We need a robot that sprays fireproofing on steel beams. Today a man stands on a tower in a mask all shift, and we can't find people for it. I'm thinking of a six-axis spray arm on a cart that two people push over the finished slab. Our own plant workshop will build ten a year for our site crews and look after them. The fitters must be able to change any motor, gearbox or cable themselves with catalogue parts. Aim for 60,000 euros each in parts and outside work.

It should coat beams between 2.5 and 3.5 m above the slab, at least 1.5 m of beam from one parking spot. The arm has to carry 10 kg at the flange, and the flange should be ISO 9409-1-40-4-M6 so our other tools fit. The blower sends the rock wool through our usual 2 inch hose, 60 mm outside. The pump gives 6 l/min of cement slurry at up to 6 bar through a 10 mm line. Wool and slurry meet at the nozzle. Everything gets covered in wet overspray, so keep it out of the works. Site power is 200 V three-phase, and you can have 5 kW.

With hoses and leads off, the cart must go through a 1.2 m doorway and into a hoist 1.8 m deep that takes 900 kg. If somebody trips on the hose and pulls with 200 N up at 3.5 m, it mustn't tip. If the power fails, nothing may drop and the slurry must shut off. We must also be able to free a trapped person with the power off.

---

**What a beam at 3.5 m asks of the arm**

To coat a web, the gun points level while the tool flange looks up. The gun's axis is then 146 mm above the wrist centre (104 to the flange, 42 to the gun), so the wrist works at 3354 mm. I park beside the beam and let the wrist run on a line 500 mm from the arm's vertical axis. At the ends of a 1.5 m pass it is √(500² + 750²) = 901 mm out.

The loads are 10 kg at the flange, the arm's own weight and a 200 N pull on the hose.

**A lift instead of a longer arm**

Lowered, the shoulder (J2) is 1711 mm above the slab. From there the end of the pass is 1830 mm away. An arm that long needs about half as much shoulder torque again from the payload alone, and more from its own weight. A tall fixed column would reach, but it would travel at full height.

So the shoulder rises 900 mm, to 2611 mm. The end of the pass is then √(801² + 743²) = 1093 mm from J2. Links of 600 and 640 mm, with a 110 mm offset at the elbow, reach 1249 mm.

A complete bought arm would save design work, but its spares come from one maker. I build the links and buy servo motors, reducers and bearings from catalogues.

**Two scissor stages and a screw**

A single-stage scissor that ends at 60° needs legs of about 1420 mm, and the frame is 1298 mm long inside. Two stages with 950 mm between end pins fit. They fold to 10°, which is where the screw works hardest. There the platform rises 4 × 936 / 330 = 11.3 times as fast as the carriage moves. With an estimated 2.8 kN to lift, the screw pulls 32 kN.

- **Drive:** a 7.2 N m motor, a 10:1 gearbox and a 40 × 10 ball screw give about 38 kN rated after losses. That lifts 38 / 11.3 = 3.4 kN at the bottom, so platform, arm and scissor must be weighed before release; half the scissor's weight counts.
- **Pins:** each pin where the lower legs cross takes about 24 kN, 19 mm from its support. That is about 300 MPa in a 25 mm pin, so the pins are 42CrMo4.
- **Bracket:** the pull acts 163 mm above the centres of two cross tubes, which bend enough to tilt the bracket by up to 0.6 mrad. Shims set the bracket to the rails, and dowels then hold it.

A ball screw runs backwards under load, so the motor has a spring brake and the nut has a safety nut behind it. Hydraulics would add a power pack and oil to a cabinet full of electronics.

**Standing still on a slab**

Stretched out, the arm tips with about 465 N m, and the hose pull adds 200 N × 3.5 m = 700. At 720 kg, the wheels' centre lines 290 mm from the middle hold 2050 N m. Jacks at 610 mm hold 4300. The jacks also keep the gun steady: 1 mm of give under one side moves it 6 mm on the wheels and under 3 mm on the jacks.

Four outriggers slide in sleeves and are pinned with their jacks 610, 660 or 740 mm out. With half the weight on one jack at full reach, the 76.2 × 3.2 tube sees about 55 MPa at a pin hole. The pins stand upright, so the jack's load doesn't pass through them.

**Torque, joint by joint**

Needs are estimates at full stretch with 10 kg, unless noted.

| Joint | Needed, N m | Rated / peak, N m |
|---|---|---|
| J1 | 225, for 5 rad/s² at 45 kg m² | 265 / 600 |
| J2 | 417 | 412 / 800 |
| J3 | 157 | 230 / 400 |
| J4 | 18 | 38 / 74 |
| J5 | 18 | 22 / 43 |
| J6 | 7, for a 4.6 kg gun 150 mm off axis | 11 / 30 |

J1 to J3 use cycloidal reducers and the wrist uses strain wave gears. Their own main bearings carry the links. J5 has a second bearing on the far side of its fork. At J2's peak torque the upper arm's hollow section sees only about 20 MPa.

**Keeping wet wool out**

Pleated bellows close the lifter and a zipped cloth jacket covers the arm. Round collars lap at J1, where seams would twist. The doors have hollow seals. A sheet roof with a gutter covers the switchboard, because water could still come down the lifter.

The nozzle is a stainless ring round the wool tube with eight 1.2 mm jets that meet 300 mm ahead. At 6 l/min the slurry leaves at 100,000 mm³/s / 9 mm² = 11 m/s. The ring pulls off for washing.

**What ten a year allows**

The cost aim rules out press tools and large billets. Cart, frame and scissor are sawn tube, welded in jigs. Panels are laser-cut and bent. The upper arm from solid would start as a 27 kg block, and its closed cable passage couldn't be milled in one piece. The large links are therefore sand castings with 3 mm of stock on machined faces. Base and turret are ductile iron, where weight costs the arm's joints no holding torque. Upper arm, elbow and forearm are A356 aluminium. Most of the small wrist parts are milled and turned from 6061.

**Cables, hose and stopping**

A power and an encoder harness climb in an energy chain inside the bellows. They plug into two sockets of different size on the arm's base. Inside the arm, cables run through the hollow J1, the upper arm and a fixed tube in the hollow J4. A slip ring takes J6's lead across J5, so nothing twists there. The wool hose stays outside, clamped to a bracket on the elbow that carries its hanging length.

At a stop, the safety relay shuts the slurry valve and has the drives brake. After 0.5 s it sets the brakes and cuts the drives' power. The valve closes by spring. A 24 V battery pack and seven buttons are to release the brakes one at a time; neither is in the model yet.

**Building it and getting back in**

1. Weld and paint the cart, fit wheels and outriggers, and slide in the switchboard.
2. Set the rails and line up the screw, then stack and pin the scissor.
3. Fit platform and riser, then panels, doors and bellows.
4. Build the arm on the bench, joint by joint, and hoist it on.
5. Fit gun, jacket and hoses.

For work on the drive, a loose prop stands in a socket under the raised platform.

**Check against the brief**

- **Beams from 2.5 to 3.5 m, 1.5 m a parking:** met on the side that faces the cart, where the worst point needs 1093 of 1249 mm. To coat the far side from the same spot the cart must stand under the beam; whether the arm then clears it is to be tested.
- **10 kg at the flange:** J2 misses its continuous rating by 1% at full level stretch, though it has half its peak in hand. The 4.6 kg gun asks less. With 10 kg the controller must stop the arm short of that stretch, at 412 N m; that limit still has to be programmed. J6 holds 10 kg continuously only up to 110 mm off its axis, so I need the weights and offsets of your other tools.
- **ISO flange, wool hose, slurry line:** met, with four M6 on a 40 mm circle round a 25 mm bore, a 50.8 mm wool tube for the 2 inch hose and 10 mm fittings for the line.
- **6 l/min of slurry:** to be tested.
- **200 V, 5 kW:** the arm's motors add up to 3.45 kW and the lift's is 1.5 kW. With the 24 V supply that would slightly pass 5 kW if all ran at full rating together. But its speed limit holds the lift to 38 kN × 7 mm/s = 0.27 kW, so lift and arm together take 3.45 + 0.27 + 0.24 = 3.96 kW before losses. To be measured.
- **Doorway 1.2 m:** met with the arm folded along the cart, 1057 mm over the stowed outriggers and about 1090 with the loose masking film.
- **Hoist 1.8 m deep:** met with the arm folded, about 1580 mm over the plugs and 1660 over the loose masking film.
- **900 kg:** 720 kg estimated. A sum of the pieces comes nearer 800. Weigh the first one. That leaves about 100 kg, too little for the two people to ride along.
- **Two people push it:** about 160 N at 800 kg and 2% rolling resistance; to be tested.
- **200 N at 3.5 m:** met, 1165 against 4300 N m on the jacks.
- **Overspray:** to be tested.
- **Power failure:** provided by spring brakes and spring valve; to be tested. The lift's brake has to hold 51 / 10 = 5.1 N m and J2's 417 / 141 = 3.0 N m. The parts list gives a holding torque only for J4's, so the others must be specified before ordering.
- **Release with the power off:** missed under the platform. Opened on its own, the lift's brake would drop the platform on the person, so a self-locking hand crank must be on the screw first, to hold and raise it. At the bottom it has to hold 32 kN × 10 mm / 2π = 51 N m, and the screw's free end stops 20 mm behind the operator panel. How the crank takes hold there, and what bears its torque, has to be worked out; the model has no crank yet. The arm's brakes are to get their buttons, to be tested. J2's and J3's open in short pulses, timed by the brake board, while two helpers hold up the arm, at most about 417 / 1.249 = 334 N at the wrist.
- **Fitters can change any motor, gearbox or cable:** met for motors and gearboxes, not yet shown for cables. A wrist cable's 12 mm plug doesn't pass J4's 15.7 mm tube beside the other cable, so it has to be wired on after threading; the fitters should try that on the first arm. J4 has a frameless motor, which is the price of leading cables through that joint. Glued straight into the elbow housing, its stator could never be changed. So it is glued into an aluminium sleeve, 84 mm outside, which two set screws hold in the housing. With the reducer off and the rotor drawn out at the rear, a tube from behind pushes out sleeve and seal plate together, and the new stator's leads are crimped to the cable. The rotor is changed together with its shaft, bearing plate, brake and encoder. The workshop turns spare sleeves and shafts and glues catalogue motors to them. The other motors and all reducers are catalogue units held by screws.
- **60,000 euros:** not costed; the whole parts list has to be priced before release. Stock tube, laser-cut sheet, simple castings and catalogue drives serve it.

Near the bottom, full screw speed would lift the platform at about 380 mm/s. To hold it to 80, the lift drive has a safety-rated limit of 80 / 11.3 = 7 mm/s at the screw, and its motor a safety-rated encoder. A full lift takes about 30 s.

design.py (build123d, millimetres) builds the pieces and their assembly, and ends with product, the parts list, where each made piece names the folder of its shop programs. Its other words: bodies: what moves as one, the first standing still; joins: how the copies of a body hold; joints: a tree, each at 0 in the pose drawn; stops: copies that meet at the end of a range; loops: pins that close a linkage; couples: gears, screws, belts and cables; cables: drawn only; order: each copy with the way it comes from, and how far; show: about six seconds of the product at work; slings: cloth or cord fast to two bodies; bends: pressed aside as the other moves; yearly: how many are made in a year; spec: the ratings, loads, sizes and flows of such a product; drives: what moves each axis; tools: tool points with their payload; tolerances: datums, sizes and fits that matter, by piece. Part 1 of 8:

FILE: design.py
"""Robo-Spray: a six-axis fireproofing spray arm on a scissor lifter and a hand-pushed cart."""
import math
from bisect import bisect
from collections import namedtuple
from functools import cache
from itertools import accumulate, product as combinations

from build123d import *


# ---------------------------------------------------------------- stock and threads
T05, T12, T15, T19, T23, T30, T48, T64, T79, T127, T159, T191, T254 = 0.5, 1.21, 1.52, 1.9, 2.28, 3.04, 4.76, 6.35, 7.94, 12.7, 15.88, 19.05, 25.4
W16, W24, W32 = 1.587, 2.381, 3.175  # walls of inch tube
PITCH = {3: 0.5, 4: 0.7, 5: 0.8, 6: 1, 8: 1.25, 10: 1.5, 12: 1.75, 16: 2, 20: 2.5, 24: 3}
CLEAR = {3: 3.4, 4: 4.5, 5: 5.5, 6: 6.6, 8: 9, 10: 11, 12: 13.5, 16: 17.5}
CAP_HEAD = {3: (5.5, 2.5), 4: (7, 3), 5: (8.5, 4), 6: (10, 5), 8: (13, 6), 10: (16, 8), 16: (24, 14)}  # ISO 4762: head, key
BUTTON_HEAD = {4: (7.6, 2.2, 2.5), 5: (9.5, 2.75, 3), 6: (10.5, 3.3, 4)}  # ISO 7380: head, height, key
SUNK_HEAD = 2.24  # ISO 10642: head over thread
WASHER = {6: (12, 6.4, 1.6), 12: (24, 13, 2.5)}  # ISO 7089: outside, bore, thickness
RIVET_HOLE, RIVET_L, CLINCH_HOLE = {5: 7, 6: 9}, {5: 12, 6: 14}, {4: 5.4, 5: 6.4}  # nuts for tube and sheet
VENT = 4.5  # vent of a welded tube
LEAD_IN = 0.8  # chamfer at the mouth of a seat
Tube = namedtuple("Tube", "w h wall")

# ---------------------------------------------------------------- cart
CART_L, CART_W, CART_Z = 1520, 756, 227
CART_TUBE = Tube(76.2, 38.1, W32)
CART_TOP = CART_Z + CART_TUBE.h
SWIVEL_X, RIGID_X, CASTOR_Y = -375, 520, 290
CASTOR_PAD, CASTOR_PLATE, CASTOR_BOLTS = (150, 130), (140, 110, 8), (52.5, 40)
CASTOR_H = CART_Z - T127
WHEEL_D, WHEEL_W, WHEEL_GAP, TREAD, AXLE_D, TRAIL = 165, 40, 4, 11, 20, 60
POINTER_W, POINTER_H, POINTER_SCREWS = 36, 185, (-9, 9)
OUTRIGGER_X, SLEEVE_L = 645, 850
SLEEVE, OUTRIGGER = Tube(88.9, 88.9, T48), Tube(76.2, 76.2, W32)  # 3.2 of play, for the tubes' scatter, the seam and paint
OUTRIGGER_Z = CART_Z - SLEEVE.h / 2
OUTRIGGER_L, HEAD_BACK, STOP_BAR_D, STOP_BAR_HOLE = 422, 45, 12.7, 13
JACK_REACH = (740, 660, 610, 610)  # front left, front right, rear right, rear left
JACK_STOWED = HEAD_BACK + OUTRIGGER_L + STOP_BAR_D / 2
RING_PIN_Y, RING_PIN_D, RING_PIN_L, RING_PIN_HOLE, ARM_PIN_HOLE = 406, 9.7, 100, 10.2, 14  # the pins drop in from above, so the jack's load passes them by
SLEEVE_CAP_H = 32
GUIDE_BOLT, GUIDE_BOLT_Y, GUIDE_PLAY = (10, 16), 370, 0.3  # it takes up the arm's side play
HEAD_W, HEAD_D, HEAD_Z, HEAD_TOP, HEAD_FLARE = 108, 90, 108, 262, 10
JACK_M, JACK_FOOT, JACK_TOP, JACK_SQUARE = 24, 3, 282, 14
JACK_PAD_D, JACK_PAD_H, JACK_NUT = 70, 32, (36, 21.5)
JACK_LIFT, JACK_DROP = HEAD_Z - JACK_PAD_H - JACK_NUT[1], 45  # off the floor for travel; down, to take the wheels' load and level the cart

# ---------------------------------------------------------------- load frame
FRAME_L, FRAME_W = 1400, CART_W
POST, BEARER, BEAM = Tube(50.8, 50.8, W32), Tube(50.8, 76.2, W32), Tube(76.2, 76.2, T64)
POST_X, POST_Y = (FRAME_L - POST.w) / 2, (FRAME_W - POST.w) / 2
BAY_L, BAY_W = FRAME_L - 2 * POST.w, FRAME_W - 2 * POST.w
RING_Z = 990

# ---------------------------------------------------------------- cabinet
CABINET_L, CABINET_TOP, CORNER_R, SEAM_X, RECESS_Y = 1560, 1015, 25, 660, 245
SKIN_MID, SKIN_H, KICK_H = 640, 747, 154
SKIN_Z = SKIN_MID - SKIN_H / 2
FACE_Y = FRAME_W / 2 + T15
CORNER_SCREW_RISE, KICK_TOP = (SKIN_H - KICK_H) / 2, SKIN_Z + KICK_H
SIDE_SCREW_X, RECESS_SCREW_Y, HEADER_SCREW_Z, SILL_SCREW_Z = (-600, -300, 0, 300, 600), 200, 1002, CART_TOP + POST.h / 2
END_SCREW_Y, END_SCREW_RISE, HEADER_STRIP = 285, 360, (478, 36)
DOOR_X, DOOR_GAP, DOOR_Z, DOOR_TOP, DOOR_DEPTH, DOOR_LAP = 645, 2, 318, 960, 14, 15
DOOR_MID, OPENING_TOP = (DOOR_X + DOOR_GAP) / 2, 922
DOOR_FACE = T15 + 1 + DOOR_DEPTH
DOOR_SWING = 180
HINGE_X, HINGE_Y, HINGE_Z, HINGE_D, HINGE_L, HINGE_PIN = 652, 392, (385, 885), 12, 80, (7, 30)
HINGE_NOTCH_PLAY, JAMB = 1.5, (T191, T127)  # the hinges are welded on the posts, and stand through notches of the surround
HANDLE_X, HANDLE_Z, HANDLE_L, HANDLE_W, HANDLE_T, HANDLE_PIVOT = 97, 605, 106, 22, 8, 40
DOOR_KICK_SCREWS, DOOR_KICK_SCREW_Z = 200, 340
HANDLE_SCREWS, BARREL, SPINDLE_D, SPINDLE_SQUARE = (12, -40), (16, 16), 10, 8
MULLION_W, DOOR_POST_W, CAM_LAP, CAM_W, CAM_PLAY, CAM_RAMP = 60, 76, 13, 42, 0.5, (13, 4)  # ramp: width, rise
CAM_TAIL, CAM_REACH = 12.5, HANDLE_X - DOOR_POST_W / 2 + CAM_LAP
BAR_D, BAR_X, BAR_Z = 31.75, 755, 910
FAN, FAN_PITCH, FAN_AT = 120, 105, ((-135, 662), (135, 662))  # right end
TOUCH, TOUCH_AT = (200, 130), (50, 814)  # right end
STOP_AT, BUTTON_HOLE = {-1: (40, 745), 1: (-150, 814)}, 22.5
INLET_AT, ISOLATOR_AT, SOCKETS_AT = (-130, 470), (-130, 780), ((-140, 660), (-50, 660), (40, 660), (130, 660))  # sockets: pendant, pump, blower, guard
INLET, ISOLATOR, SOCKET = (75, 50, 60), (64, 30, 50), (40, 24, 31)  # flange, hole, screw pitch
# The rising lift draws up to 370 m3/h: it comes through two filter mats in the back, at 0.6 m/s
BREATHER, BREATHER_AT = (323, 292, 307), ((-330, 690), (330, 690))
# The doors' seal is a hollow bulb, 16 high: it is squeezed by 2.5 with 0.05 N a mm of its length, which is 70 N at the cam
DOOR_SEAL, DOOR_SEAL_X, DOOR_SEAL_Z = (10, DOOR_FACE - 2 * T15, 1.5), (10, 641), (322, 940)  # width, height in the shut door, wall

# ---------------------------------------------------------------- electrics
PANEL_X, PANEL_H, PANEL_Y, PANEL_FOOT, PANEL_SCREW_Y = (-470, 645), 196, 55, 65, (80, 105)  # it ends short of the energy chain
PANEL_Z = CART_TOP + T19
# A roof under the lift beams shuts the switchboard off from the lifter. It falls to a gutter behind the mounting plate, which drains through the floor at both ends.
ROOF_X, ROOF_HALF, ROOF_LAP, ROOF_GUTTER, ROOF_SCREWS = (-475, 690), 234, 28, (150, 22), ((-440, -110, 180, 600), 227)  # gutter: y, depth
DRAIN, DRAIN_X = 10, (-490, 585)
MODULE_Z, MODULE_EAR = 101, 7
Module = namedtuple("Module", "w h d xs z", defaults=(MODULE_Z,))
FILTER, POWER_MODULE = Module(50, 150, 75, (-30,)), Module(90, 160, 170, (48,))
ARM_DRIVE, LIFT_DRIVE, CONTROLLER = Module(100, 160, 170, (153, 263, 373)), Module(90, 160, 170, (478,)), Module(110, 160, 140, (588,))
HARNESS_BLOCK = Module(90, 50, 45, (-420,), 54)
DIN_X, DIN_Z, DIN_L, DIN_SCREWS = -265, 148, 410, (-194, 194)
BREAKER, CONTROL_BREAKER, CONTACTOR = Module(72, 88, 72, (-414,)), Module(36, 88, 72, (-359,)), Module(45, 80, 88, (-317, -271))
SAFETY_RELAY, SUPPLY, TERMINALS = Module(45, 90, 112, (-225,)), Module(60, 90, 115, (-171,)), Module(62, 52, 45, (-109,))
EARTH_STUD, EARTH_FLANGE, EARTH_FOOT, EARTH_LUG, EARTH_NUT = 12, 14, 1.5, (12, 0.8, 20), (10, 5.2)  # lug: eye, sheet, reach
BOARD_PLUGS = ((-78, 0), (10, -21), (10, 20))  # supply, control, brakes
BOARD, BOARD_AT, BOARD_HOLES, BOARD_T, STANDOFF_H = (190, 72), (-265, 54), ((-90, 0, 90), (-31, 31)), 1.6, 12

# ---------------------------------------------------------------- lifter
LEG, LEG_PINS, LEG_END = Tube(50.8, 76.2, T48), 950, 36
CROSS_TUBE = Tube(76.2, 50.8, W32)
CROSS_AT = ((160, 385), (-238,), (-238, 238), (-385, 130, 385))  # along each frame, where drive and neighbours leave room when it is folded
INNER_Y, OUTER_Y, BOSS_L, BOSS_D, BOSS_HOLE = 185.5, 250, 60.325, 49.8, 50
PIN_D, BUSH_D, BUSH_L, BUSH_FLANGE, PIN_FLANGE, PIN_SCREWS = 25, 28, 30, (35, 1.5), 6, 19  # flanged bush to ISO 3547
PIN_L, PIN_PLAY = 98, 0.04
SHIM = (35, 25.1, 2.5)  # DIN 988 rings, 0 to 5 thick as the welded frames come out, leave 0.2 of end play at each pin
PIVOT_X, PIVOT_Z, SCISSOR_H = -430, 715, 1130
LIFT_DOWN, LIFT_UP = 800, 100  # stroke from where the platform stands


def span(height):
    """How far apart the feet of the two-stage scissor stand at that height."""
    return math.sqrt(LEG_PINS**2 - (height / 2) ** 2)


LEG_ANGLE = math.degrees(math.asin(SCISSOR_H / 2 / LEG_PINS))
CARRIAGE_X, TOP_PIVOT_Z = PIVOT_X + span(SCISSOR_H), PIVOT_Z + SCISSOR_H
CARRIAGE_LOW, CARRIAGE_HIGH = PIVOT_X + span(SCISSOR_H - LIFT_DOWN), PIVOT_X + span(SCISSOR_H + LIFT_UP)
RAIL_X, RAIL_L, RAIL_W, RAIL_H, RAIL_HOLES = 400, 320, 23, 22, (-120, -60, 0, 60, 120)  # profile rail, size 25
BLOCK_L, BLOCK_W, BLOCK_H, BLOCK_HOLES = 104, 48, 40, (25, 17.5)
RAIL_BED = (38.1, 12)  # ground bars under the rails
TRACK_H = RAIL_BED[1] + BLOCK_H
CARRIAGE_L, CARRIAGE_RISE, SLIDER_RISE, LUG_W, LUG_END = 120, 57, 40, 76.2, 30
BEAM_TOP = PIVOT_Z - CARRIAGE_RISE - T159 - TRACK_H
BEAM_Z = BEAM_TOP - BEAM.h / 2
SCREW_D, SCREW_LEAD, JOURNAL_D, SCREW_END_D, GEARBOX_RATIO = 40, 10, 30, 25, 10
NUT_D, NUT_L, NUT_FLANGE, NUT_CIRCLE, SAFETY_NUT = 63, 75, (93, 18), 78, (60, 30)  # ball nut to DIN 69051
NUT_HOLES = (-45, -15, 15, 45)  # DIN 69051-5 pattern 2: two opposite groups of four
NUT_BLOCK, NUT_BLOCK_BAR = (2 * INNER_Y - BOSS_L, 43, 114.3 - CARRIAGE_RISE), 44.45
# The rails are the datum. Bracket and end block stand on shim packs, 0 to 3 thick, and have 1 of room on their screws: both are set to a dial gauge on the
# carriage, within 0.05, and the bracket is then dowelled. The nut's screws are tightened last, at the top of the stroke.
DRIVE_PLATE_X, DRIVE_PLATE_W, DRIVE_FOOT_W, DRIVE_FOOT_Z = (-10, 280), 254, 264, BEAM_TOP + T191 + T15
DRIVE_BEAM_X = (DRIVE_PLATE_X[0] + BEAM.w / 2, DRIVE_PLATE_X[1] - BEAM.w / 2)
DRIVE_BOLT_Y, DRIVE_BOLT_PITCH, DRIVE_BOLT_HOLE, DRIVE_SHIM = 112, 40, 14.5, (74, 36, 15)  # shim: length, inward and outward of its bolts
DRIVE_DOWEL, DRIVE_DOWEL_SLIP = (12, 30), 0.02
UPRIGHT_W, UPRIGHT_TOP, GUSSET_FOOT, GUSSET_TOP, GUSSET_NOSE = 152.4, 72, 226, 55, 44
UPRIGHT_RISE = PIVOT_Z - DRIVE_FOOT_Z - T159
GEARBOX_X, GEARBOX_L, GEARBOX_PILOT, GEARBOX_CIRCLE = 14, 130, 80, 100
THRUST_X, THRUST_T, THRUST_PILOT, THRUST_FLANGE, THRUST_CIRCLE = 190, 25.4, 85, (130, 18), 110
COUPLING_X, COUPLING_D, COUPLING_L = 88, 65, 80
SHAFT_KEY, KEY_DEPTH, KEY_AT = (8, 7, 28), (4, 3.3), 21  # DIN 6885 A: width, height, length; depth in shaft and hub; from the coupling's middle
END_BLOCK_X, END_BLOCK_FOOT, END_BLOCK_SCREWS, END_BLOCK_HOLE, END_BEARING = POST_X - T159 / 2, 13, 52, 8, (52, 25, 15, 33.6)  # 6205
STOP_BLOCK, STOP_BLOCK_AT, END_PLAY = (50.8, 31.75), (560, 355), 0.02
PROP, PROP_X, PROP_CLIP_X, PROP_CLIP_DROP = (38.1, W24, 1100), 612, (-350, 350), 30
PROP_SOCKET, PROP_FUNNEL = (44.45, W24, 180), (41, 90, 12, 52, 3.5)  # funnel: bore, mouth, straight, height, wall; the prop leans 10 at most, and the funnel takes 26
FLAG_W, SENSOR_T, SENSOR_GAP, SENSOR_PITCH, SENSOR_SET = 20, 12, 3, 18, 4
SENSOR_X = (round(CARRIAGE_HIGH + 3 - FLAG_W / 2), round(CARRIAGE_LOW - 2 + FLAG_W / 2))  # the flag's edge trips them 3 and 2 before the stops

# ---------------------------------------------------------------- platform, riser, bellows, film
RIM, DECK_BEAM, DECK_BEAM_Y = Tube(38.1, 76.2, W24), Tube(101.6, 50.8, T64), 225
DECK_BEAM_Z = TOP_PIVOT_Z + SLIDER_RISE + TRACK_H
DECK_Z = DECK_BEAM_Z + DECK_BEAM.h
STOP_BLOCK_H = DECK_Z - RIM.h - LIFT_DOWN - RING_Z - BEARER.h  # the lowered platform rests on four of them
# An energy chain hangs in a U in the left bay, between the legs; with the lift down its bend is 427 above the floor, beside the switchboard
CHAIN, CHAIN_WALL, CHAIN_R, CHAIN_X, CHAIN_SPARE = (70, 36), 5, 125, -530, 30  # spare: straight under the fixed end at the top of the stroke
CHAIN_END_L, CHAIN_EARS, CHAIN_END_Z = 40, 43, (1070, DECK_Z - 130)
CHAIN_Y, CHAIN_BEND_Z = CHAIN_R + CHAIN[1] / 2, CHAIN_END_Z[0] - CHAIN_END_L / 2 - CHAIN_SPARE - LIFT_UP / 2
RISER_L, RISER_W, RISER_H, RISER_FLANGE, RISER_SCREW_X = 1100, 400, 186, 50, (-500, -170, 170, 500)
RISER_Z = DECK_Z + T15
ARM_PLATE, HARNESS_HOLE, DECK_HOLE, CUFF_AT, HARNESS_AT, GUARD_X = 380, 50, (-516, CHAIN_R - 15), (85, 133), (-190, 130), 5
# Sealed ways through the glands, as diameter, x, y: the power and encoder harness, the rangefinder's and the valve's cable
DECK_WAYS = ((20, 9, 0), (13, -5, -12), (9, -12, 9), (5, -12, 0))
HARNESS_WAYS, GUN_WAYS, GLAND_H = ((20, 8, 0), (13, -11, 0)), ((9, 0, -4), (5, 0, 6)), 10
ARM_Z = RISER_Z + RISER_H + T159
STRIP, STRIP_Z, STRIP_SCREWS = (25, T30), (1040, 1971), {FRAME_L: (-490, 0, 490), FRAME_W: (-150, 150)}
FOLDS = ((0, 1022), (0, 1056), (60, 1061), (60, 1067), (8, 1072), (8, 1078), (60, 1083), (60, 1089), (12, 1126), (60, 1170), (38, 1243), (60, 1315), (47, 1384), (60, 1452), (47, 1520), (60, 1587),
         (47, 1655), (60, 1722), (47, 1790), (60, 1857), (46, 1892), (60, 1922), (60, 1928), (8, 1933), (8, 1939), (60, 1944), (60, 1950),
         (0, 1955), (0, 1986))  # out from the frame, height
# The lowest and the highest pleat still lie shut. Drawn out, the cloth reaches 1190 between its strips, which stand 1006 apart at the top of the stroke.
# Four panels are pleated singly and sewn together beside the corners. A wire hoop is hemmed into each outer crease, and tapes between the hoops
# share out the stroke; hoops, tapes and seam allowances fold with the cloth and are left undrawn
CREASE = 2
FILM_T = 0.3
CURTAIN_Y, CURTAIN_PLEATS, CURTAIN_STAND, CURTAIN_TAPE = (250, 350), 4, (5, 18), 20  # the left recess has a clear curtain, gathered at the back
DRAPE = ((1300, 826, 450, 470, 16), (1600, 846, 450, 560, 22), (1830, 812, 449, 470, 12), (1995, 772, 448, 448, 2))  # height, left, front, back, pleat

# ---------------------------------------------------------------- arm: links and pose
J2_AT, UPPER_L, ELBOW_RISE, FORE_L, FLANGE_X = (100, 320), 600, 110, 640, 104
J1_POSE, J2_POSE, FORE_PITCH, J5_POSE, J6_POSE = 25, 45, 5, 85, -25
J3_POSE = FORE_PITCH - J2_POSE - 90
J1_SWING, J2_FORWARD, J2_BACK, J3_SWING, J4_SWING, J5_SWING, J6_SWING = 150, 140, 120, 150, 180, 130, 180
PAYLOAD = 10

# ---------------------------------------------------------------- arm: drives
Servo = namedtuple("Servo", "size flange pilot nose circle screws m shaft reach key stator brake encoder")
LIFT_SERVO = Servo(130, 12, 110, 5, 145, 4, 8, 22, 55, 6, 125, (110, 45), (76, 32))
J1_SERVO = Servo(100, 10, 95, 3, 115, 4, 6, 19, 40, 6, 110, (88, 42), (68, 30))
J2_SERVO = LIFT_SERVO._replace(stator=105)
J3_SERVO = Servo(80, 8, 70, 3, 90, 4, 6, 19, 40, 6, 95, (72, 38), (62, 27))
WRIST_SERVO = Servo(40, 5, 30, 2.5, 46, 2, 4, 8, 25, 0, 62, (37, 30), (36, 22))
Reducer = namedtuple("Reducer", "d spigot out length flange case_bolts out_bolts bore")  # bolts: count, circle, thread
J1_REDUCER = Reducer(181, 150, 128, 57, (14, 36), (12, 166, 8), (8, 106, 8), 60)
J2_REDUCER = Reducer(159, 132, 118, 65, (20, 42), (16, 146, 6), (9, 90, 10), 26)
J3_REDUCER = Reducer(133, 113, 94, 62, (18, 38), (16, 123, 5), (9, 70, 8), 26)
J4_GEAR = Reducer(110, 92, 80, 50, (30, 45), (8, 101, 4), (8, 68, 5), 56)
J5_GEAR = Reducer(74, 56, 44, 21, (11, 18), (6, 65, 4), (6, 30, 5), 36)
J6_GEAR = J5_GEAR._replace(out_bolts=(5, 17, 4))
J1_RATIO, J2_RATIO, J3_RATIO, J4_RATIO, J5_RATIO, J6_RATIO = 36.57, 141, 121, 80, 80, 50
CASE_STEP = 4.5  # a case starts so far behind its output face: 1.5 clear of a link whose pilot is 3 deep
OUT_DOWEL = (6, 20)  # it clocks a link on the output of J1, J2 or J3
GEAR_MODULE, PINION_TEETH, WHEEL_TEETH, GEAR_W, GEAR_PLAY, WHEEL_BOLTS = 2, 20, 70, 14, 0.12, (6, 70, 5)
J1_MOTOR_X = -GEAR_MODULE * (PINION_TEETH + WHEEL_TEETH) / 2
BELT_PITCH, BELT_W, BELT_T, MOTOR_PULLEY, GEAR_PULLEY, PULLEY_W = 3, 9, 1.3, 32, 40, 13

# ---------------------------------------------------------------- arm: castings and housings
STOCK, DRAFT = 3, 2
BEARING_GRIP, PLUG_GRIP = 0.02, 0.08  # interference
INPUT_GRIP = 0.01  # the small bearing of J5's input is pressed on its shaft too, so its seat is lighter and leaves the balls their play
GLUE_GAP, GREASE_PLUG = 0.06, (8, 10)
FOOT, FOOT_T, FOOT_BOLTS, BASE_H, BASE_SEAT, BASE_WALL = 280, 19, 110, 95, 92, 11
FOOT_DOWEL, FOOT_DOWEL_X, FOOT_DOWEL_HOLE = (10, 30), 124, 10.03
BASE_BOX, BASE_SOCKETS = (130, 190, 82), ((-30, 49), (30, 49))  # width, reach, height
HARNESS_SOCKETS = ((51, 41, 39.7), SOCKET)  # power: MIL-DTL-5015 shell 28; the encoders' is smaller, so the plugs can't be swapped
HARNESS_PLUG, HARNESS_TURNS = (70, 45), (-110, -135)  # angled plugs: out from the wall, length of the outlet; the way that each points
GAUGE_HOLES = (72, 122)  # the mastering gauge is pinned here and to the tool flange's dowel, which sets the zeros of all six axes
# J1 stop: a buffer under the turret meets a horn of the base at 153 degrees. It holds the motor's peak torque; a crash at full speed bends its stud, and it is renewed.
BUFFER, BUFFER_STUD, BUFFER_R, STOP_HORN, HORN_WEB = (40, 42), (20, 25), 136, (44, 106, 138, 122), 10  # horn: half width, from, to, height
BASE_ROOF, BATTERY_Z, BATTERY_PITCH = 74, 12, 92
CABLE_TUBE, TUBE_COLLAR = (40, 34.925, BASE_ROOF, 186), (44, 3)  # outside, bore, from, to; it is pressed in from below, up to its collar
TUBE_SEAL, TUBE_TRACK = (52, 7), 39.9  # above its seat the tube is relieved, so that the seal's track passes through the base unmarked
PAN_R, PAN_LOBE_R, PAN_TOP, PAN_ROOF, J1_MOTOR_H = 92, 66, 186, 171, 190
PAN_Y = BASE_SEAT + J1_REDUCER.flange[1]
GEAR_Y = BASE_SEAT + J1_REDUCER.length + 3
OUTPUT_Z, HUB_Z = 118, (115, 190)
SHOULDER_R, SHOULDER_CORE, J2_MOTOR_Z = 84, 104, -8
J2_SEAT, J3_SEAT = OUTPUT_Z - J2_REDUCER.flange[1], OUTPUT_Z - J3_REDUCER.flange[1]
UPPER_MID, UPPER_WALL, HUB_FLOOR, UPPER_PORTS = 152, 8, 135, (120, 495)
Hub = namedtuple("Hub", "x r room cover_circle reducer")
HUBS = (Hub(0, 88, 65, 152, J2_REDUCER), Hub(UPPER_L, 74, 52, 124, J3_REDUCER))
SHANK = ((35, -70, 70, 122, 184, 3.5, UPPER_MID), (120, -66, 66, 122, 184, 3.5, UPPER_MID), (230, -54, 54, 124, 182, 3, UPPER_MID),
         (380, -48, 48, 124, 180, 3, UPPER_MID), (490, -54, 54, 122, 183, 3.5, UPPER_MID), (572, -58, 58, 122, 184, 3.5, UPPER_MID))
ELBOW_R, J3_MOTOR_Z, J4_R, J4_X, J4_CORE = 72, -14, 58, (-55, 135), 68
SADDLE_X, SADDLE_Z, SADDLE_PITCH, SADDLE_RISE, SADDLE_REACH = 72, 101, 28, 165, 70
J4_STATOR, J4_STATOR_X, J4_SHAFT = (76, 46, 30), 80, (25, 20.637, -78, 165)  # frameless motor: outside, bore, length
J4_SLEEVE, J4_SLEEVE_SCREW_X = (84, 64, 77, 119.5), 114  # round the stator: outside, bore of its lip, from, to; its set screws press beside the stator
J4_WAIST, J4_DISC_FLATS, J4_DRIVE_FLATS = 28, (25.5, 38), (23.4, 15)  # between bearing and rotor; flats for brake disc and wave generator: across, length
J4_SEAL, J4_SEAL_X = (35, 25, 7), 120  # it keeps the gear's grease from motor and brake
J4_PLATE_T, J4_REAR_CIRCLE, J4_BRAKE, J4_BRAKE_CIRCLE, J4_ENCODER, J4_ENCODER_CIRCLE, J4_CAP = 10, 100, (64, 28), 54, (56, 14), 47, (72, 33, 10)
GUIDE_TUBE, GUIDE_SEAT, GUIDE_LIP = (17.462, 0.9, 284), 17.55, 2  # it stands still inside the rotor's shaft, round the wrist's cables
GUIDE_BUSH = (17.7, 12, 34, 2)  # at its front end, in the reducer's output: bore, length, flange
J4_BEARING = J5_BEARING = (37, 25, 7, 28.8)  # 6805, at J4 and at J5: outside, bore, width, inner ring
J4_OUT_X = J4_X[1] + J4_GEAR.flange[1]
FORK_X, FORK_R, FORK_Z, FORK_GAP, FORK_THROAT, FORK_POCKET_R, FORK_FLOOR = 445, 48, 74, 39, 88, 39, (47, 53)
FORK_SPIGOT, FORK_BOLTS, FOREARM_FLANGE, DRIVER_HOLE = 50, (37.5, 15.5), 10, 9.5
FOREARM_NECK, FOREARM_SPAN = 27.5, (J4_OUT_X + FOREARM_FLANGE, FORK_X - FOREARM_FLANGE)  # radius, inside the screws' heads; from flange to flange
J5_MOTOR_X, MOTOR_BAY, MOTOR_PLATE, MOTOR_PLATE_SCREWS = 500, (455, 528, 24), (64, 74), (20, 31)
CHEEK_SCREW_X, CHEEK_SCREW_Y, TAIL_SCREWS = (470, 555, FORE_L), 43.5, 27
WRIST_HALF, WRIST_X, WRIST_BORE, WRIST_ACCESS, WRIST_FLOOR, J6_ADAPTER_T = 37, (-68, 58), 56, 40, 29.5, 12
WRIST_LEAD = (6.5, 2)  # a wrist motor's lead, and its grommet; J6's plugs into the slip ring right above it
JUNCTION, JUNCTION_X, JUNCTION_SCREWS = (30, 46, 16), 574, 29  # the wrist's four plugs, under the cheek cover
INPUT_BEARING, COVER_DOWEL, COVER_DOWEL_AT = (19, 10, 5, 12.8), (3, 12), ((512, CHEEK_SCREW_Y), (600, -CHEEK_SCREW_Y))  # 6800 in the belt cover
# J5's second bearing: a trunnion is screwed on the wrist body, and a cap with bearing and lip seal slides over it into the fork
TRUNNION_FLANGE, TRUNNION_BOLTS, TRUNNION_BORE, PILOT_PLAY = (61, 4), (4, 49, 4), 17, 0.04
J5_CAP, J5_CAP_Z, J5_CAP_BOLTS = (63, 77), (42, 59), (4, 70, 3)  # pilot and flange; from, to
J5_FLOAT, J5_SLIDE_FIT = 0.5, 0.01  # the reducer locates the wrist, and the 6805 slides on its journal: end room, play
J5_SEAL, J5_V_RING = (J5_BEARING[0], 30, 4), (55, J5_GEAR.out - 1, 3.3)  # on the trunnion; stretched on the reducer's output, with its lip on the case
# J6's power, brake and encoder cross J5 in a capsule slip ring inside the trunnion, so no cable twists there
SLIP_RING, SLIP_RING_FLANGE, SLIP_RING_BOLTS, SLIP_RING_SHAFT, SLIP_RING_OUTLET = (15.5, 24, 11), (31, 2), (3, 24, 3), 7, (11, 6.5)  # across, below and above its seat
TOOL_D, TOOL_CIRCLE, TOOL_BORE, TOOL_DOWEL, DOWEL_HOLE = 50, 40, 25, 6, 6.03  # ISO 9409-1-40-4-M6

# ---------------------------------------------------------------- gun and hose
GUN_RAIL, GUN_TUBE, GUN_X = (-32, 276), (50.8, W16), (-25, 318)
GUN_CLAMP_X, GUN_CLAMP, GUN_CLAMP_H, GUN_CLAMP_PITCH, CLAMP_PLATE = (55, 150), (30, 86), 33, 66, 3  # DIN 3015-1 group 6
GUN_Z = T64 + CLAMP_PLATE + GUN_CLAMP_H
SEAL_LEAD_IN = (2.5, 15)  # at the wool tube's mouth, for the ring's O-rings: length, angle
RING_D, RING_L, RING_FLAT, RING_GALLERY = 88, 34, 43, (72, 13.5, 24.5)  # gallery: outside, from, to
RING_SEAL, RING_GROOVE, RING_SEAL_Z, RING_SCREW_Z = (50, 2.5), (54.8, 3.3), (10, 28), 4.5
JETS, JET_D, JET_M, JET_CIRCLE, JET_FOCUS = 8, 1.2, 5, 63, 300  # 6 l/min of slurry, sieved to 0.5 at the pump, leave at 3 bar as eight cones of mist
INLET_WASHER = (14, 10.2, 1)  # DIN 7603
RANGER_X, RANGER_PITCH, RANGER_HOOD = 215, 30, 30
HOSE_D, HOSE_CUFF_L, HOSE_CLIP = 60, 55, (12, 0.8)  # 2 inch bore
SLURRY_LINE, HOSE_STRAP, LINE_COUPLING = 10, (25, 1.5), (20, 56)  # strap: width, thickness; coupling: across, long

# ---------------------------------------------------------------- jacket: rows of x, y0, y1, z0, z1, fullness, seam; creases of x, y to x, y and depth
CLOTH = 0.8
Jacket = namedtuple("Jacket", "rows creases")
SKIRT = Jacket(((-45, -172, 200, -296, 174, 3.8, 0), (-8, -172, 200, -296, 174, 3.8, 0), (60, -166, 204, -308, 171, 3.3, 0), (120, -162, 202, -302, 169, 2.6, 0),
    (178, -162, 172, -245, 168, 2.3, 0), (205, -160, 155, -215, 166, 2.2, 0)),
               ((10, -120, 150, -60, -14), (100, 30, 160, 90, -16), (20, 150, 150, 140, 12), (70, -40, 30, 110, 12), (5, -75, 120, 10, 10), (130, -20, 120, 150, 10)))
# At J1 the hood's round valance hangs over the skirt's round collar, and turns on it. At J2 and J3 a flat side closes each shell round the reducer,
SKIRT_TOP, HOOD_HEM, SHOULDER_HOOD_OPEN, SLEEVE_OPEN = 152, 186, HUB_Z[0] - 4, HUB_Z[0] - 0.4
SKIRT_COLLAR, HOOD_VALANCE, ELBOW_CUFF = (163, 162, 28), (170, 168, 27), (71, 70, 14)  # inner radius at the wide and the narrow end, length
SEAM, SLIT, REDUCER_HOLE, TURRET_HOLE = 1.5, 1.5, 69, ((-102, 164), (-62, 88))
SHOULDER_HOOD = Jacket(((162, -138, 255, -135, 135, 2.5, 0), (230, -170, 232, -180, 160, 2.8, 0), (300, -205, 190, -222, 166, 3, 0), (370, -226, 142, -212, 160, 2.9, 0),
                        (425, -224, 88, -146, 125, 2.5, 0), (460, -188, 22, -84, 88, 2.4, 0), (476, -135, -45, -26, 28, 2.2, 0)),
                       ((440, 20, 270, 60, 18), (420, -25, 280, 12, -16), (270, 60, 200, 190, 14), (245, -110, 180, -30, -14), (400, 90, 220, 200, -12),
                           (240, 20, 175, 90, -16),
                        (455, -150, 400, -50, -12), (250, -40, 190, 30, 12), (400, 60, 300, 125, 12), (440, -60, 415, 40, 10)))
UPPER_SLEEVE = Jacket(((-112, -22, 22, 100, 185, 2.6, 152), (-98, -58, 58, 76, 215, 3, 152), (-60, -98, 98, 62, 227, 3.2, 152), (0, -114, 110, 60, 227, 3.4, 152),
                       (100, -122, 98, 64, 222, 3.6, 152), (210, -124, 78, 121, 214, 3.6, 152), (330, -130, 86, 121, 214, 3.6, 152), (400, -125, 91, 120, 216, 3.6, 152),
                       (470, -117, 96, 84, 220, 3.6, 152), (600, -100, 96, 62, 227, 3.6, 152), (652, -82, 82, 64, 226, 3.4, 152), (682, -52, 52, 78, 216, 3, 152),
                       (694, -22, 22, 100, 186, 2.6, 152)),
                      ((170, 70, 450, 20, 2), (200, -110, 330, -75, -8), (340, -115, 460, -80, -7), (180, -20, 260, 80, 2), (160, -75, 300, 30, 3), (330, 72, 450, 80, -6)))
ELBOW_HOOD = Jacket(((-146, 40, 125, -26, 26, 2.2, 0), (-122, -36, 156, -92, 100, 2.4, 0), (-76, -84, 184, -165, 150, 2.6, 0), (0, -110, 204, -210, 175, 2.6, 0),
    (80, -112, 216, -180, 175, 2.6, 0),
                     (150, -94, 210, -128, 130, 2.4, 0), (195, -50, 194, -94, 95, 2.3, 0), (224, 26, 184, -76, 78, 2.1, 0), (242, 38, 182, -72, 72, 2.1, 0)),
                    ((-20, 190, -60, 50, -16), (30, 190, -20, 80, 14), (-80, 150, -100, -10, 12), (120, 150, 70, -70, -12), (-60, -30, 40, -95, 12), (70, 190, 50, 70, -14),
                        (150, 120, 125, -50, 10)))
ELBOW_HOOD_END, ELBOW_HOOD_OPEN = 232, 98
FORE_SLEEVE = Jacket(((226, -58, 58, -58, 58, 2.2, 0), (300, -60, 60, -62, 62, 2.2, 0), (380, -66, 66, -80, 80, 2.6, 0), (440, -66, 66, -100, 100, 3.2, 0),
    (560, -64, 64, -100, 100, 3.4, 0)),
                     ((245, -35, 380, 25, -7), (270, 35, 400, 45, 5), (320, -45, 410, -20, 5)))
FORE_SLEEVE_X = (236, 530)
# The gaiter is cut as a tube 420 long, for the 300 that J5 asks of its outer side; it is drawn as it lies, without its gathers
WRIST_GAITER = Jacket(((505, -67, 67, -103, 103, 3.4, 0), (535, -67, 67, -103, 103, 3.4, 0), (570, -78, 74, -103, 103, 3.4, 0), (605, -86, 87, -103, 103, 3.4, 0),
                       (645, -88, 90, -103, 103, 3.4, 0), (682, -79, 86, -103, 103, 3.4, 0), (706, -60, 66, -100, 100, 3.3, 0), (721, -30, 36, -94, 94, 3.1, 0),
                       (726, -10, 14, -86, 86, 3, 0)), ())
GAITER_X, GAITER_MOUTH = 515, 77
CUFF_D, CUFF_L = (90, 96), 130
FOREARM_CUFF, WRIST_BOOT = (79, 71, 68, 34), (24, 41, 27)  # rim, root, mouth, length; straight, length, mouth
BOOT_R = J6_GEAR.d / 2 + 0.03

# ---------------------------------------------------------------- frames of the links: X along the link, Z along the hinge
X, Y, Z = Vector(1, 0, 0), Vector(0, 1, 0), Vector(0, 0, 1)
BASE = Pos(0, 0, ARM_Z)
TURRET = BASE * Rot(0, 0, 90 + J1_POSE) * Rot(90, 0, 0)
UPPER = TURRET * Pos(*J2_AT) * Rot(0, 0, 90 + J2_POSE)
ELBOW = UPPER * Pos(UPPER_L, 0) * Rot(0, 0, J3_POSE)
FORE = ELBOW * Pos(0, ELBOW_RISE)
WRIST = FORE * Pos(FORE_L, 0) * Rot(0, 0, J5_POSE)
TOOL = WRIST * Pos(FLANGE_X, 0) * Location(Plane((0, 0, 0), -Y, X)) * Rot(0, 0, J6_POSE)


# ================================================================ patterns and features
CUT, KEEP = Mode.SUBTRACT, Mode.INTERSECT
STANDING = (Align.CENTER, Align.CENTER, Align.MIN)
ORIGIN, FAR = (0, 0, 0), 3000


def both(value):
    return (-value, value)


def spots(*axes):
    """Every point that the given x, y and z values make."""
    return [Vector(*p) for p in combinations(*(a if isinstance(a, (tuple, list)) else (a,) for a in axes))]


def around(count, circle, centre=ORIGIN, way=Z, start=0):
    """Points on a bolt circle about that way."""
    first, second = (Y, Z) if way.X else (X, Z) if way.Y else (X, Y)
    turns = [math.radians(start + 360 * k / count) for k in range(count)]
    return [Vector(centre) + (first * math.cos(t) + second * math.sin(t)) * circle / 2 for t in turns]


def seat(point, way, across=None):
    """The place whose z axis looks that way."""
    return Location(Plane(point, across or (Y if abs(way.X) > 0.9 else X), way))


def seats(points, way, frame=Location()):
    return [frame * seat(p, way) for p in points]


def block(xs, ys, zs, mode=Mode.ADD):
    with Locations(tuple(sum(v) / 2 for v in (xs, ys, zs))):
        Box(*(abs(b - a) for a, b in (xs, ys, zs)), mode=mode)


def bosses(points, way, d, height, mode=Mode.ADD):
    """Cylinders that stand on the points and look that way."""
    with Locations(seats(points, way)):
        Cylinder(d / 2, height, align=STANDING, mode=mode)


def disc(d, z0, z1, mode=Mode.ADD):
    bosses([(0, 0, min(z0, z1))], Z, d, abs(z1 - z0), mode)


def holes(points, way, d, depth):
    """Holes in a face that looks that way."""
    bosses(points, -way, d, depth, CUT)


def tapped(points, way, m, depth):
    """Blind threads, drilled three pitches deeper."""
    core, floor = m - PITCH[m], depth + 3 * PITCH[m]
    holes(points, way, m, depth)
    holes(points, way, core, floor)
    with Locations(seats([Vector(p) - way * floor for p in points], -way)):
        Cone(core / 2, 0, 0.3 * core, align=STANDING, mode=CUT)


def grease_ports(ports):
    """Mouth, way and wall of each; a plug closes it."""
    m, length = GREASE_PLUG
    for at, way, wall in ports:
        holes([at + way], way, m, length + 5)
        holes([at], way, m - PITCH[m], wall + 2)


def countersunk(points, way, m, depth):
    holes(points, way, CLEAR[m], depth)
    with Locations(seats(points, -way)):
        Cone(SUNK_HEAD * m / 2, m / 2, (SUNK_HEAD - 1) * m / 2, align=STANDING, mode=CUT)


def lead_in(points, way, d):
    with Locations(seats(points, -way)):
        Cone(d / 2 + LEAD_IN, d / 2 - LEAD_IN, 2 * LEAD_IN, align=STANDING, mode=CUT)


def outline(points, radius=0):
    """A polygon as a sketch, its corners rounded."""
    area = sum(a[0] * b[1] - a[1] * b[0] for a, b in zip(points, [*points[1:], points[0]]))
    with BuildSketch() as sketch:
        Polygon(*(points if area > 0 else points[::-1]), align=None)
        if radius:
            fillet(sketch.vertices(), radius)
    return sketch.sketch


def rectangle(xs, ys, radius=0):
    return outline([(xs[0], ys[0]), (xs[1], ys[0]), (xs[1], ys[1]), (xs[0], ys[1])], radius)


def polygon(sides, flats):
    with BuildSketch() as sketch:
        RegularPolygon(flats / 2, sides, major_radius=False, rotation=45 if sides == 4 else 0)
    return sketch.sketch


def slots(points, length, width):
    with BuildSketch() as sketch:
        with Locations(*points):
            SlotOverall(length, width)
    return sketch.sketch


def nosed(back, centre, radius, corner):
    """A bar along x with a round nose and rounded rear corners."""
    with BuildSketch() as sketch:
        Polygon((back, -radius), (centre, -radius), (centre, radius), (back, radius), align=None)
        fillet(sketch.vertices().group_by(Axis.X)[0], corner)
        with Locations((centre, 0)):
            Circle(radius)
    return sketch.sketch


def egg(first, second):
    """Two circles (x, y, radius) and the tangents between them."""
    (a, r), (b, s) = ((Vector(c[0], c[1]), c[2]) for c in (first, second))
    turn = math.degrees(math.acos((r - s) / (b - a).length))
    left, right = ((b - a).normalized().rotate(Axis.Z, k * turn) for k in (1, -1))
    with BuildSketch() as sketch:
        with BuildLine():
            ThreePointArc(a + left * r, a - (b - a).normalized() * r, a + right * r)
            Line(a + right * r, b + right * s)
            ThreePointArc(b + right * s, b + (b - a).normalized() * s, b + left * s)
            Line(b + left * s, a + left * r)
        make_face()
    return sketch.sketch


def prism(sketch, z0, z1, mode=Mode.ADD):
    extrude(Pos(0, 0, z0) * sketch, abs(z1 - z0), dir=Z * math.copysign(1, z1 - z0), mode=mode)


def drafted(sketch, z0, z1, angle=DRAFT, mode=Mode.ADD, place=Location()):
    """Rises from z0 to z1, up or down, and narrows on the way."""
    top = offset(sketch, -abs(z1 - z0) * math.tan(math.radians(angle)), mode=Mode.PRIVATE)
    loft([place * Pos(0, 0, z0) * sketch, place * Pos(0, 0, z1) * top], ruled=True, mode=mode)


def ridged(low, high, reach, angle=1.2):
    """Between two ends that fall away to both sides of the parting line, x = 0."""
    fall = reach * math.tan(math.radians(angle))
    return outline([(0, low), (reach, low + fall), (reach, high - fall), (0, high), (-reach, high - fall), (-reach, low + fall)])


def turned(profile, place=Location(), mode=Mode.ADD):
    """A profile of (radius, z) revolved about the z axis of that place."""
    revolve(place * (Plane.XZ * outline(profile)), Axis(place.position, place.z_axis.direction), mode=mode)


def corners(shape, inside=True):
    """The sharp inside or outside corners of a shape."""
    found, faces = [], shape.faces()
    for edge in shape.edges():
        normals = [face.normal_at(edge @ 0.5) for face in faces if any(edge.is_same(e) for e in face.edges())]
        if len(normals) == 2 and normals[0].get_angle(normals[1]) > 20 and shape.is_inside(edge @ 0.5 + (normals[0] - normals[1]).normalized() * 0.2) == inside:
            found.append(edge)
    return ShapeList(found)


def sleeve(outside, bore, z0, z1, edge=0.5):
    """The profile of a ring with chamfered edges."""
    a, b = bore / 2, outside / 2
    return [(a + edge, z0), (b - edge, z0), (b, z0 + edge), (b, z1 - edge), (b - edge, z1), (a + edge, z1), (a, z1 - edge), (a, z0 + edge)]


def tube(stock, length, mitred=False):
    """Rectangular tube along x, vented below; the long side of a mitred one lies toward -y."""
    w, h, wall = stock
    section = rectangle(both(w / 2), both(h / 2), 1.5 * wall) - rectangle(both(w / 2 - wall), both(h / 2 - wall), 0.5 * wall)
    extrude(Plane.YZ * section, length / 2, both=True)
    if mitred:
        prism(outline([(-length / 2 - 1, -w / 2 - 1), (length / 2 + 1, -w / 2 - 1), (length / 2 - w - 1, w / 2 + 1), (w + 1 - length / 2, w / 2 + 1)]), -h, h, KEEP)
    holes([(length / 2 - w - 40, 0, -h / 2)], -Z, VENT, wall)


def folded(path, t, radii):
    """The section of bent sheet: one face follows the path, the metal lies to its left; radii are inside."""
    points = [Vector(*p) for p in path]
    ways = [(b - a).normalized() for a, b in zip(points, points[1:])]
    radii = radii if isinstance(radii, tuple) else (radii,) * (len(path) - 2)
    with BuildSketch() as sketch:
        with BuildLine():
            for depth in (0, t):
                here = points[0] + Z.cross(ways[0]) * depth
                for corner, a, b, radius in zip(points[1:], ways, ways[1:], radii):
                    side = math.copysign(1, a.cross(b).Z)
                    reach = radius + t * (side > 0)
                    centre = corner - a * reach * math.tan(math.radians(a.get_angle(b)) / 2) + Z.cross(a) * side * reach
                    arc = [centre - Z.cross(w) * (side * reach - depth) for w in (a, (a + b).normalized(), b)]
                    Line(here, arc[0])
                    ThreePointArc(*arc)
                    here = arc[2]
                Line(here, points[-1] + Z.cross(ways[-1]) * depth)
            for end, way in ((points[0], ways[0]), (points[-1], ways[-1])):
                Line(end, end + Z.cross(way) * t)
        make_face()
    return sketch.sketch


def spur(teeth):
    """An involute gear of 20 degrees, one tooth on +x."""
    pitch = GEAR_MODULE * teeth / 2
    base, root, tip = pitch * math.cos(math.radians(20)), pitch - 1.25 * GEAR_MODULE, pitch + GEAR_MODULE
    involute = lambda r: math.tan(a := math.acos(min(base / r, 1))) - a
    half = lambda r: (math.pi * GEAR_MODULE - 2 * GEAR_PLAY) / (4 * pitch) + involute(pitch) - involute(r)
    at = lambda r, a: (r * math.cos(a), r * math.sin(a))
    radii = [max(base, root) + (tip - max(base, root)) * k / 4 for k in range(5)]
    with BuildSketch() as sketch:
        with BuildLine():
            for mid in (2 * math.pi * k / teeth for k in range(teeth)):
                for side in (-1, 1):
                    Spline(*(at(r, mid + side * half(r)) for r in radii))
                    if root < base:
                        Line(at(root, mid + side * half(root)), at(base, mid + side * half(base)))
                ThreePointArc(at(tip, mid - half(tip)), at(tip, mid), at(tip, mid + half(tip)))
                ThreePointArc(at(root, mid + half(root)), at(root, mid + math.pi / teeth), at(root, mid + 2 * math.pi / teeth - half(root)))
        make_face()
    return sketch.sketch


# ================================================================ lofted links and cloth
def even(rows):
    """Rows at even steps, on curves that pass through the given ones and never overshoot them."""
    steps = [math.hypot(b[0] - a[0], max(abs(v - u) for u, v in zip(a[1:5], b[1:5]))) for a, b in zip(rows, rows[1:])]
    rates = [[(v - u) / h for u, v in zip(a, b)] for a, b, h in zip(rows, rows[1:], steps)]
    slopes = [rates[0], *([2 * p * q / (p + q) if p * q > 0 else 0 for p, q in zip(a, b)] for a, b in zip(rates, rates[1:])), rates[-1]]
    starts, count, out = [0, *accumulate(steps)], min(max(round(sum(steps) / 16), 14), 44), []
    for i in range(count):
        k = min(bisect(starts, s := i * starts[-1] / (count - 1)) - 1, len(steps) - 1)
        t, h = (s - starts[k]) / steps[k], steps[k]
        out.append([(1 + 2 * t) * (1 - t) ** 2 * a + t * (1 - t) ** 2 * h * p + t * t * (3 - 2 * t) * b + t * t * (t - 1) * h * q
                    for a, b, p, q in zip(rows[k], rows[k + 1], slopes[k], slopes[k + 1])])
    return out


def crease(x, y, creases, width=17):
    """How far the cloth stands out at that place."""
    rise = 0
    for x0, y0, x1, y1, depth in creases:
        t = min(max(((x - x0) * (x1 - x0) + (y - y0) * (y1 - y0)) / ((x1 - x0) ** 2 + (y1 - y0) ** 2), 0), 1)
        rise += depth * math.exp(-((math.hypot(x - x0 - t * (x1 - x0), y - y0 - t * (y1 - y0)) / width) ** 2))
    return rise


@cache
def body(rows, creases=(), wall=0.0, count=64, lean=0.0):
    """A smooth solid along x through rows (x, y0, y1, z0, z1, fullness, widest line); with a wall, the room inside it. Lean is draft from the widest line."""
    grid = []
    for x, y0, y1, z0, z1, n, mid in even(rows):
        grid.append([])
        for turn in (2 * math.pi * (k + 0.5) / count for k in range(count)):
            across, up = math.sin(turn), math.cos(turn)
            r = (abs(across) ** n + abs(up) ** n) ** (-1 / n)
            high = z1 - mid if up > 0 else mid - z0
            y = (y0 + y1) / 2 + ((y1 - y0) / 2 - lean * high * abs(r * up)) * r * across
            grid[-1].append(Vector(x, y, mid + (high + crease(x, y, creases)) * r * up))
    if wall:
        last, outer, grid = len(grid) - 1, grid, []
        for i, ring in enumerate(outer):
            grid.append([])
            for k, p in enumerate(ring):
                inward = (ring[(k + 1) % count] - ring[k - 1]).cross(outer[min(i + 1, last)][k] - outer[max(i - 1, 0)][k]).normalized()
                q = p + inward * wall
                grid[-1].append(Vector(p.X + wall if i == 0 else p.X - wall if i == last else q.X, q.Y, q.Z))
    return Solid.make_loft([Wire([Edge.make_spline(ring, periodic=True, parameters=list(range(count + 1)))]) for ring in grid])


Panel = namedtuple("Panel", "jacket side xs seam flat mouth", defaults=(FAR,))  # side of the seam; from and to; where it starts and ends in z; where it ends in y


def panel_room(panel, past=2.0):
    """What a jacket panel is shaped over."""
    with BuildPart() as part:
        add(body(*panel.jacket, CLOTH))
        block((panel.xs[0] - past, panel.xs[1] + past), (-FAR, panel.mouth + past), (panel.seam - panel.side * past, panel.flat[0] + panel.side * past * panel.flat[1]), KEEP)
    return part.part


@cache
def make_jacket_panel(panel):
    """Cloth on one side of a seam; it ends open, or lies flat on a motor's end or a cover."""
    room = panel_room(panel)
    with BuildPart() as part:
        add(body(*panel.jacket))
        block(panel.xs, (-FAR, panel.mouth), (panel.seam, panel.flat[0] + panel.side * CLOTH * (not panel.flat[1])), KEEP)
        add(room, mode=CUT)
    return part.part


def servo_length(servo):
    return servo.stator + servo.brake[1] + servo.encoder[1]


WHOLE = both(FAR)
SKIRT_FRONT = Panel(SKIRT, -1, (0, SKIRT_TOP), 0, (-FAR, True))
SKIRT_BACK = Panel(SKIRT, 1, (0, SKIRT_TOP), 0, (FAR, True))
SHOULDER_LEFT = Panel(SHOULDER_HOOD, -1, (HOOD_HEM, FAR), 0, (J2_MOTOR_Z - servo_length(J2_SERVO), False))
SHOULDER_RIGHT = Panel(SHOULDER_HOOD, 1, (HOOD_HEM, FAR), 0, (SHOULDER_HOOD_OPEN, True))
UPPER_LEFT = Panel(UPPER_SLEEVE, -1, WHOLE, UPPER_MID, (SLEEVE_OPEN, True))
UPPER_RIGHT = Panel(UPPER_SLEEVE, 1, WHOLE, UPPER_MID, (HUB_Z[1] + T48, False))
ELBOW_LEFT = Panel(ELBOW_HOOD, -1, (-FAR, ELBOW_HOOD_END), 0, (J3_MOTOR_Z - servo_length(J3_SERVO), False))
ELBOW_RIGHT = Panel(ELBOW_HOOD, 1, (-FAR, ELBOW_HOOD_END), 0, (ELBOW_HOOD_OPEN, True))
FORE_HALF = Panel(FORE_SLEEVE, -1, FORE_SLEEVE_X, 0, (-FORK_Z - T79, False))

GAITER_LEFT, GAITER_RIGHT = (Panel(WRIST_GAITER, side, (GAITER_X, FAR), 0, (side * (FORK_Z + T79 + CLOTH), False), GAITER_MOUTH) for side in (-1, 1))


def openings(jacket, plane):
    """What a plane cuts from a jacket, with a seam's width round it: sketches in that plane's own x and y, the largest first."""
    found = []
    for face in (body(*jacket) & (plane * rectangle(WHOLE, WHOLE))).faces().sort_by(SortBy.AREA, reverse=True):
        rim = face.outer_wire()
        count = round(rim.length / 14)
        points = [plane.to_local_coords(rim @ (k / count)) for k in range(count)]
        out = math.copysign(SEAM, sum(a.cross(b).Z for a, b in zip(points, [*points[1:], points[0]])))
        grown = [b + (c - a).normalized().cross(Z) * out for a, b, c in zip([points[-1], *points], points, [*points[1:], points[0]])]
        found.append(outline([(p.X, p.Y) for p in grown]))
    return found


def cable_slit(centre, radius, start, end, at):
    """An arc about a joint, whose lips close behind the cables, and their hole where they now stand."""
    with BuildSketch() as sketch:
        with Locations(centre):
            SlotArc(CenterArc((0, 0), radius, start, end - start, mode=Mode.PRIVATE), SLIT)
            with PolarLocations(radius, 1, at):
                Circle(PORT_D / 2)
    return sketch.sketch


def flat_cloth(sketch):
    prism(sketch.faces().sort_by(SortBy.AREA)[-1], 0, CLOTH)


def level(x):
    """Across the skirt or the shoulder hood at that height."""
    return Plane.YZ.offset(x)


@cache
def make_skirt_yoke():
    with BuildPart() as part:
        r = SKIRT_COLLAR[0]
        flat_cloth(openings(SKIRT, level(SKIRT_TOP))[0] + circle(0, 0, r + 4) - circle(0, 0, r - 1))
    return part.part


@cache
def make_hood_yoke():
    """It closes the hood's hem round the turret; x points to the turret's rear."""
    with BuildPart() as part:
        hem = openings(SHOULDER_HOOD, level(HOOD_HEM))[0] & rectangle(WHOLE, (-FAR, SHOULDER_HOOD_OPEN + SEAM))
        flat_cloth(hem + circle(0, 0, HOOD_VALANCE[1] + SEAM) - rectangle(*TURRET_HOLE, 12))
    return part.part


@cache
def make_cloth_ring(wide, narrow, length):
    """A collar, valance or cuff."""
    with BuildPart() as part:
        turned([(wide, 0), (wide + CLOTH, 0), (narrow + CLOTH, length), (narrow, length)])
    return part.part


@cache
def make_shoulder_hood_side():
    with BuildPart() as part:
        axis, side = (J2_AT[1], -J2_AT[0]), openings(SHOULDER_HOOD, Plane.XY.offset(SHOULDER_HOOD_OPEN))[0]
        flat_cloth((side & rectangle((HOOD_HEM, FAR), WHOLE)) - circle(*axis, REDUCER_HOLE) - cable_slit(axis, UPPER_PORTS[0], -20, J2_BACK + 10, J2_POSE))
    return part.part


@cache
def make_elbow_hood_side():
    with BuildPart() as part:
        pad = Pos(SADDLE_X, ELBOW_RISE) * rectangle(*(both(v + 1) for v in SADDLE_PAD), 8)
        slit = cable_slit((0, 0), UPPER_L - UPPER_PORTS[1], 90, 180 + J3_SWING, 180 - J3_POSE)
        flat_cloth(openings(ELBOW_HOOD, Plane.XY.offset(ELBOW_HOOD_OPEN))[0] - circle(0, 0, REDUCER_HOLE) - pad - slit)
    return part.part


@cache
def make_sleeve_side(k):
    """At the shoulder (0) or the elbow (1)."""
    with BuildPart() as part:
        side = sorted(openings(UPPER_SLEEVE, Plane.XY.offset(SLEEVE_OPEN))[:2], key=lambda sketch: sketch.center().X)[k]
        flat_cloth(side - circle(HUBS[k].x, 0, HUBS[k].reducer.spigot / 2 + 1) - circle(UPPER_PORTS[k], 0, PORT_D / 2))
    return part.part


@cache
def make_gaiter_yoke():
    """It closes the gaiter's mouth round the wrist's boot; its y runs along the hinge."""
    with BuildPart() as part:
        tilt = math.radians(90 - J5_POSE)
        mouth = openings(WRIST_GAITER, Plane.XZ.offset(-GAITER_MOUTH))[0] & rectangle(WHOLE, both(FORK_Z + T79 + 2 * CLOTH))
        flat_cloth(mouth - circle(FORE_L + (GAITER_MOUTH + CLOTH / 2) * math.tan(tilt), 0, (BOOT_R + CLOTH) / math.cos(tilt)))
    return part.part


@cache
def make_harness_cuff():
    """The jacket's spout for the harness."""
    with BuildPart() as part:
        small, large = (d / 2 for d in CUFF_D)
        turned([(large - CLOTH, 0), (large, 0), (small, CUFF_L), (small - CLOTH, CUFF_L)])
    return part.part
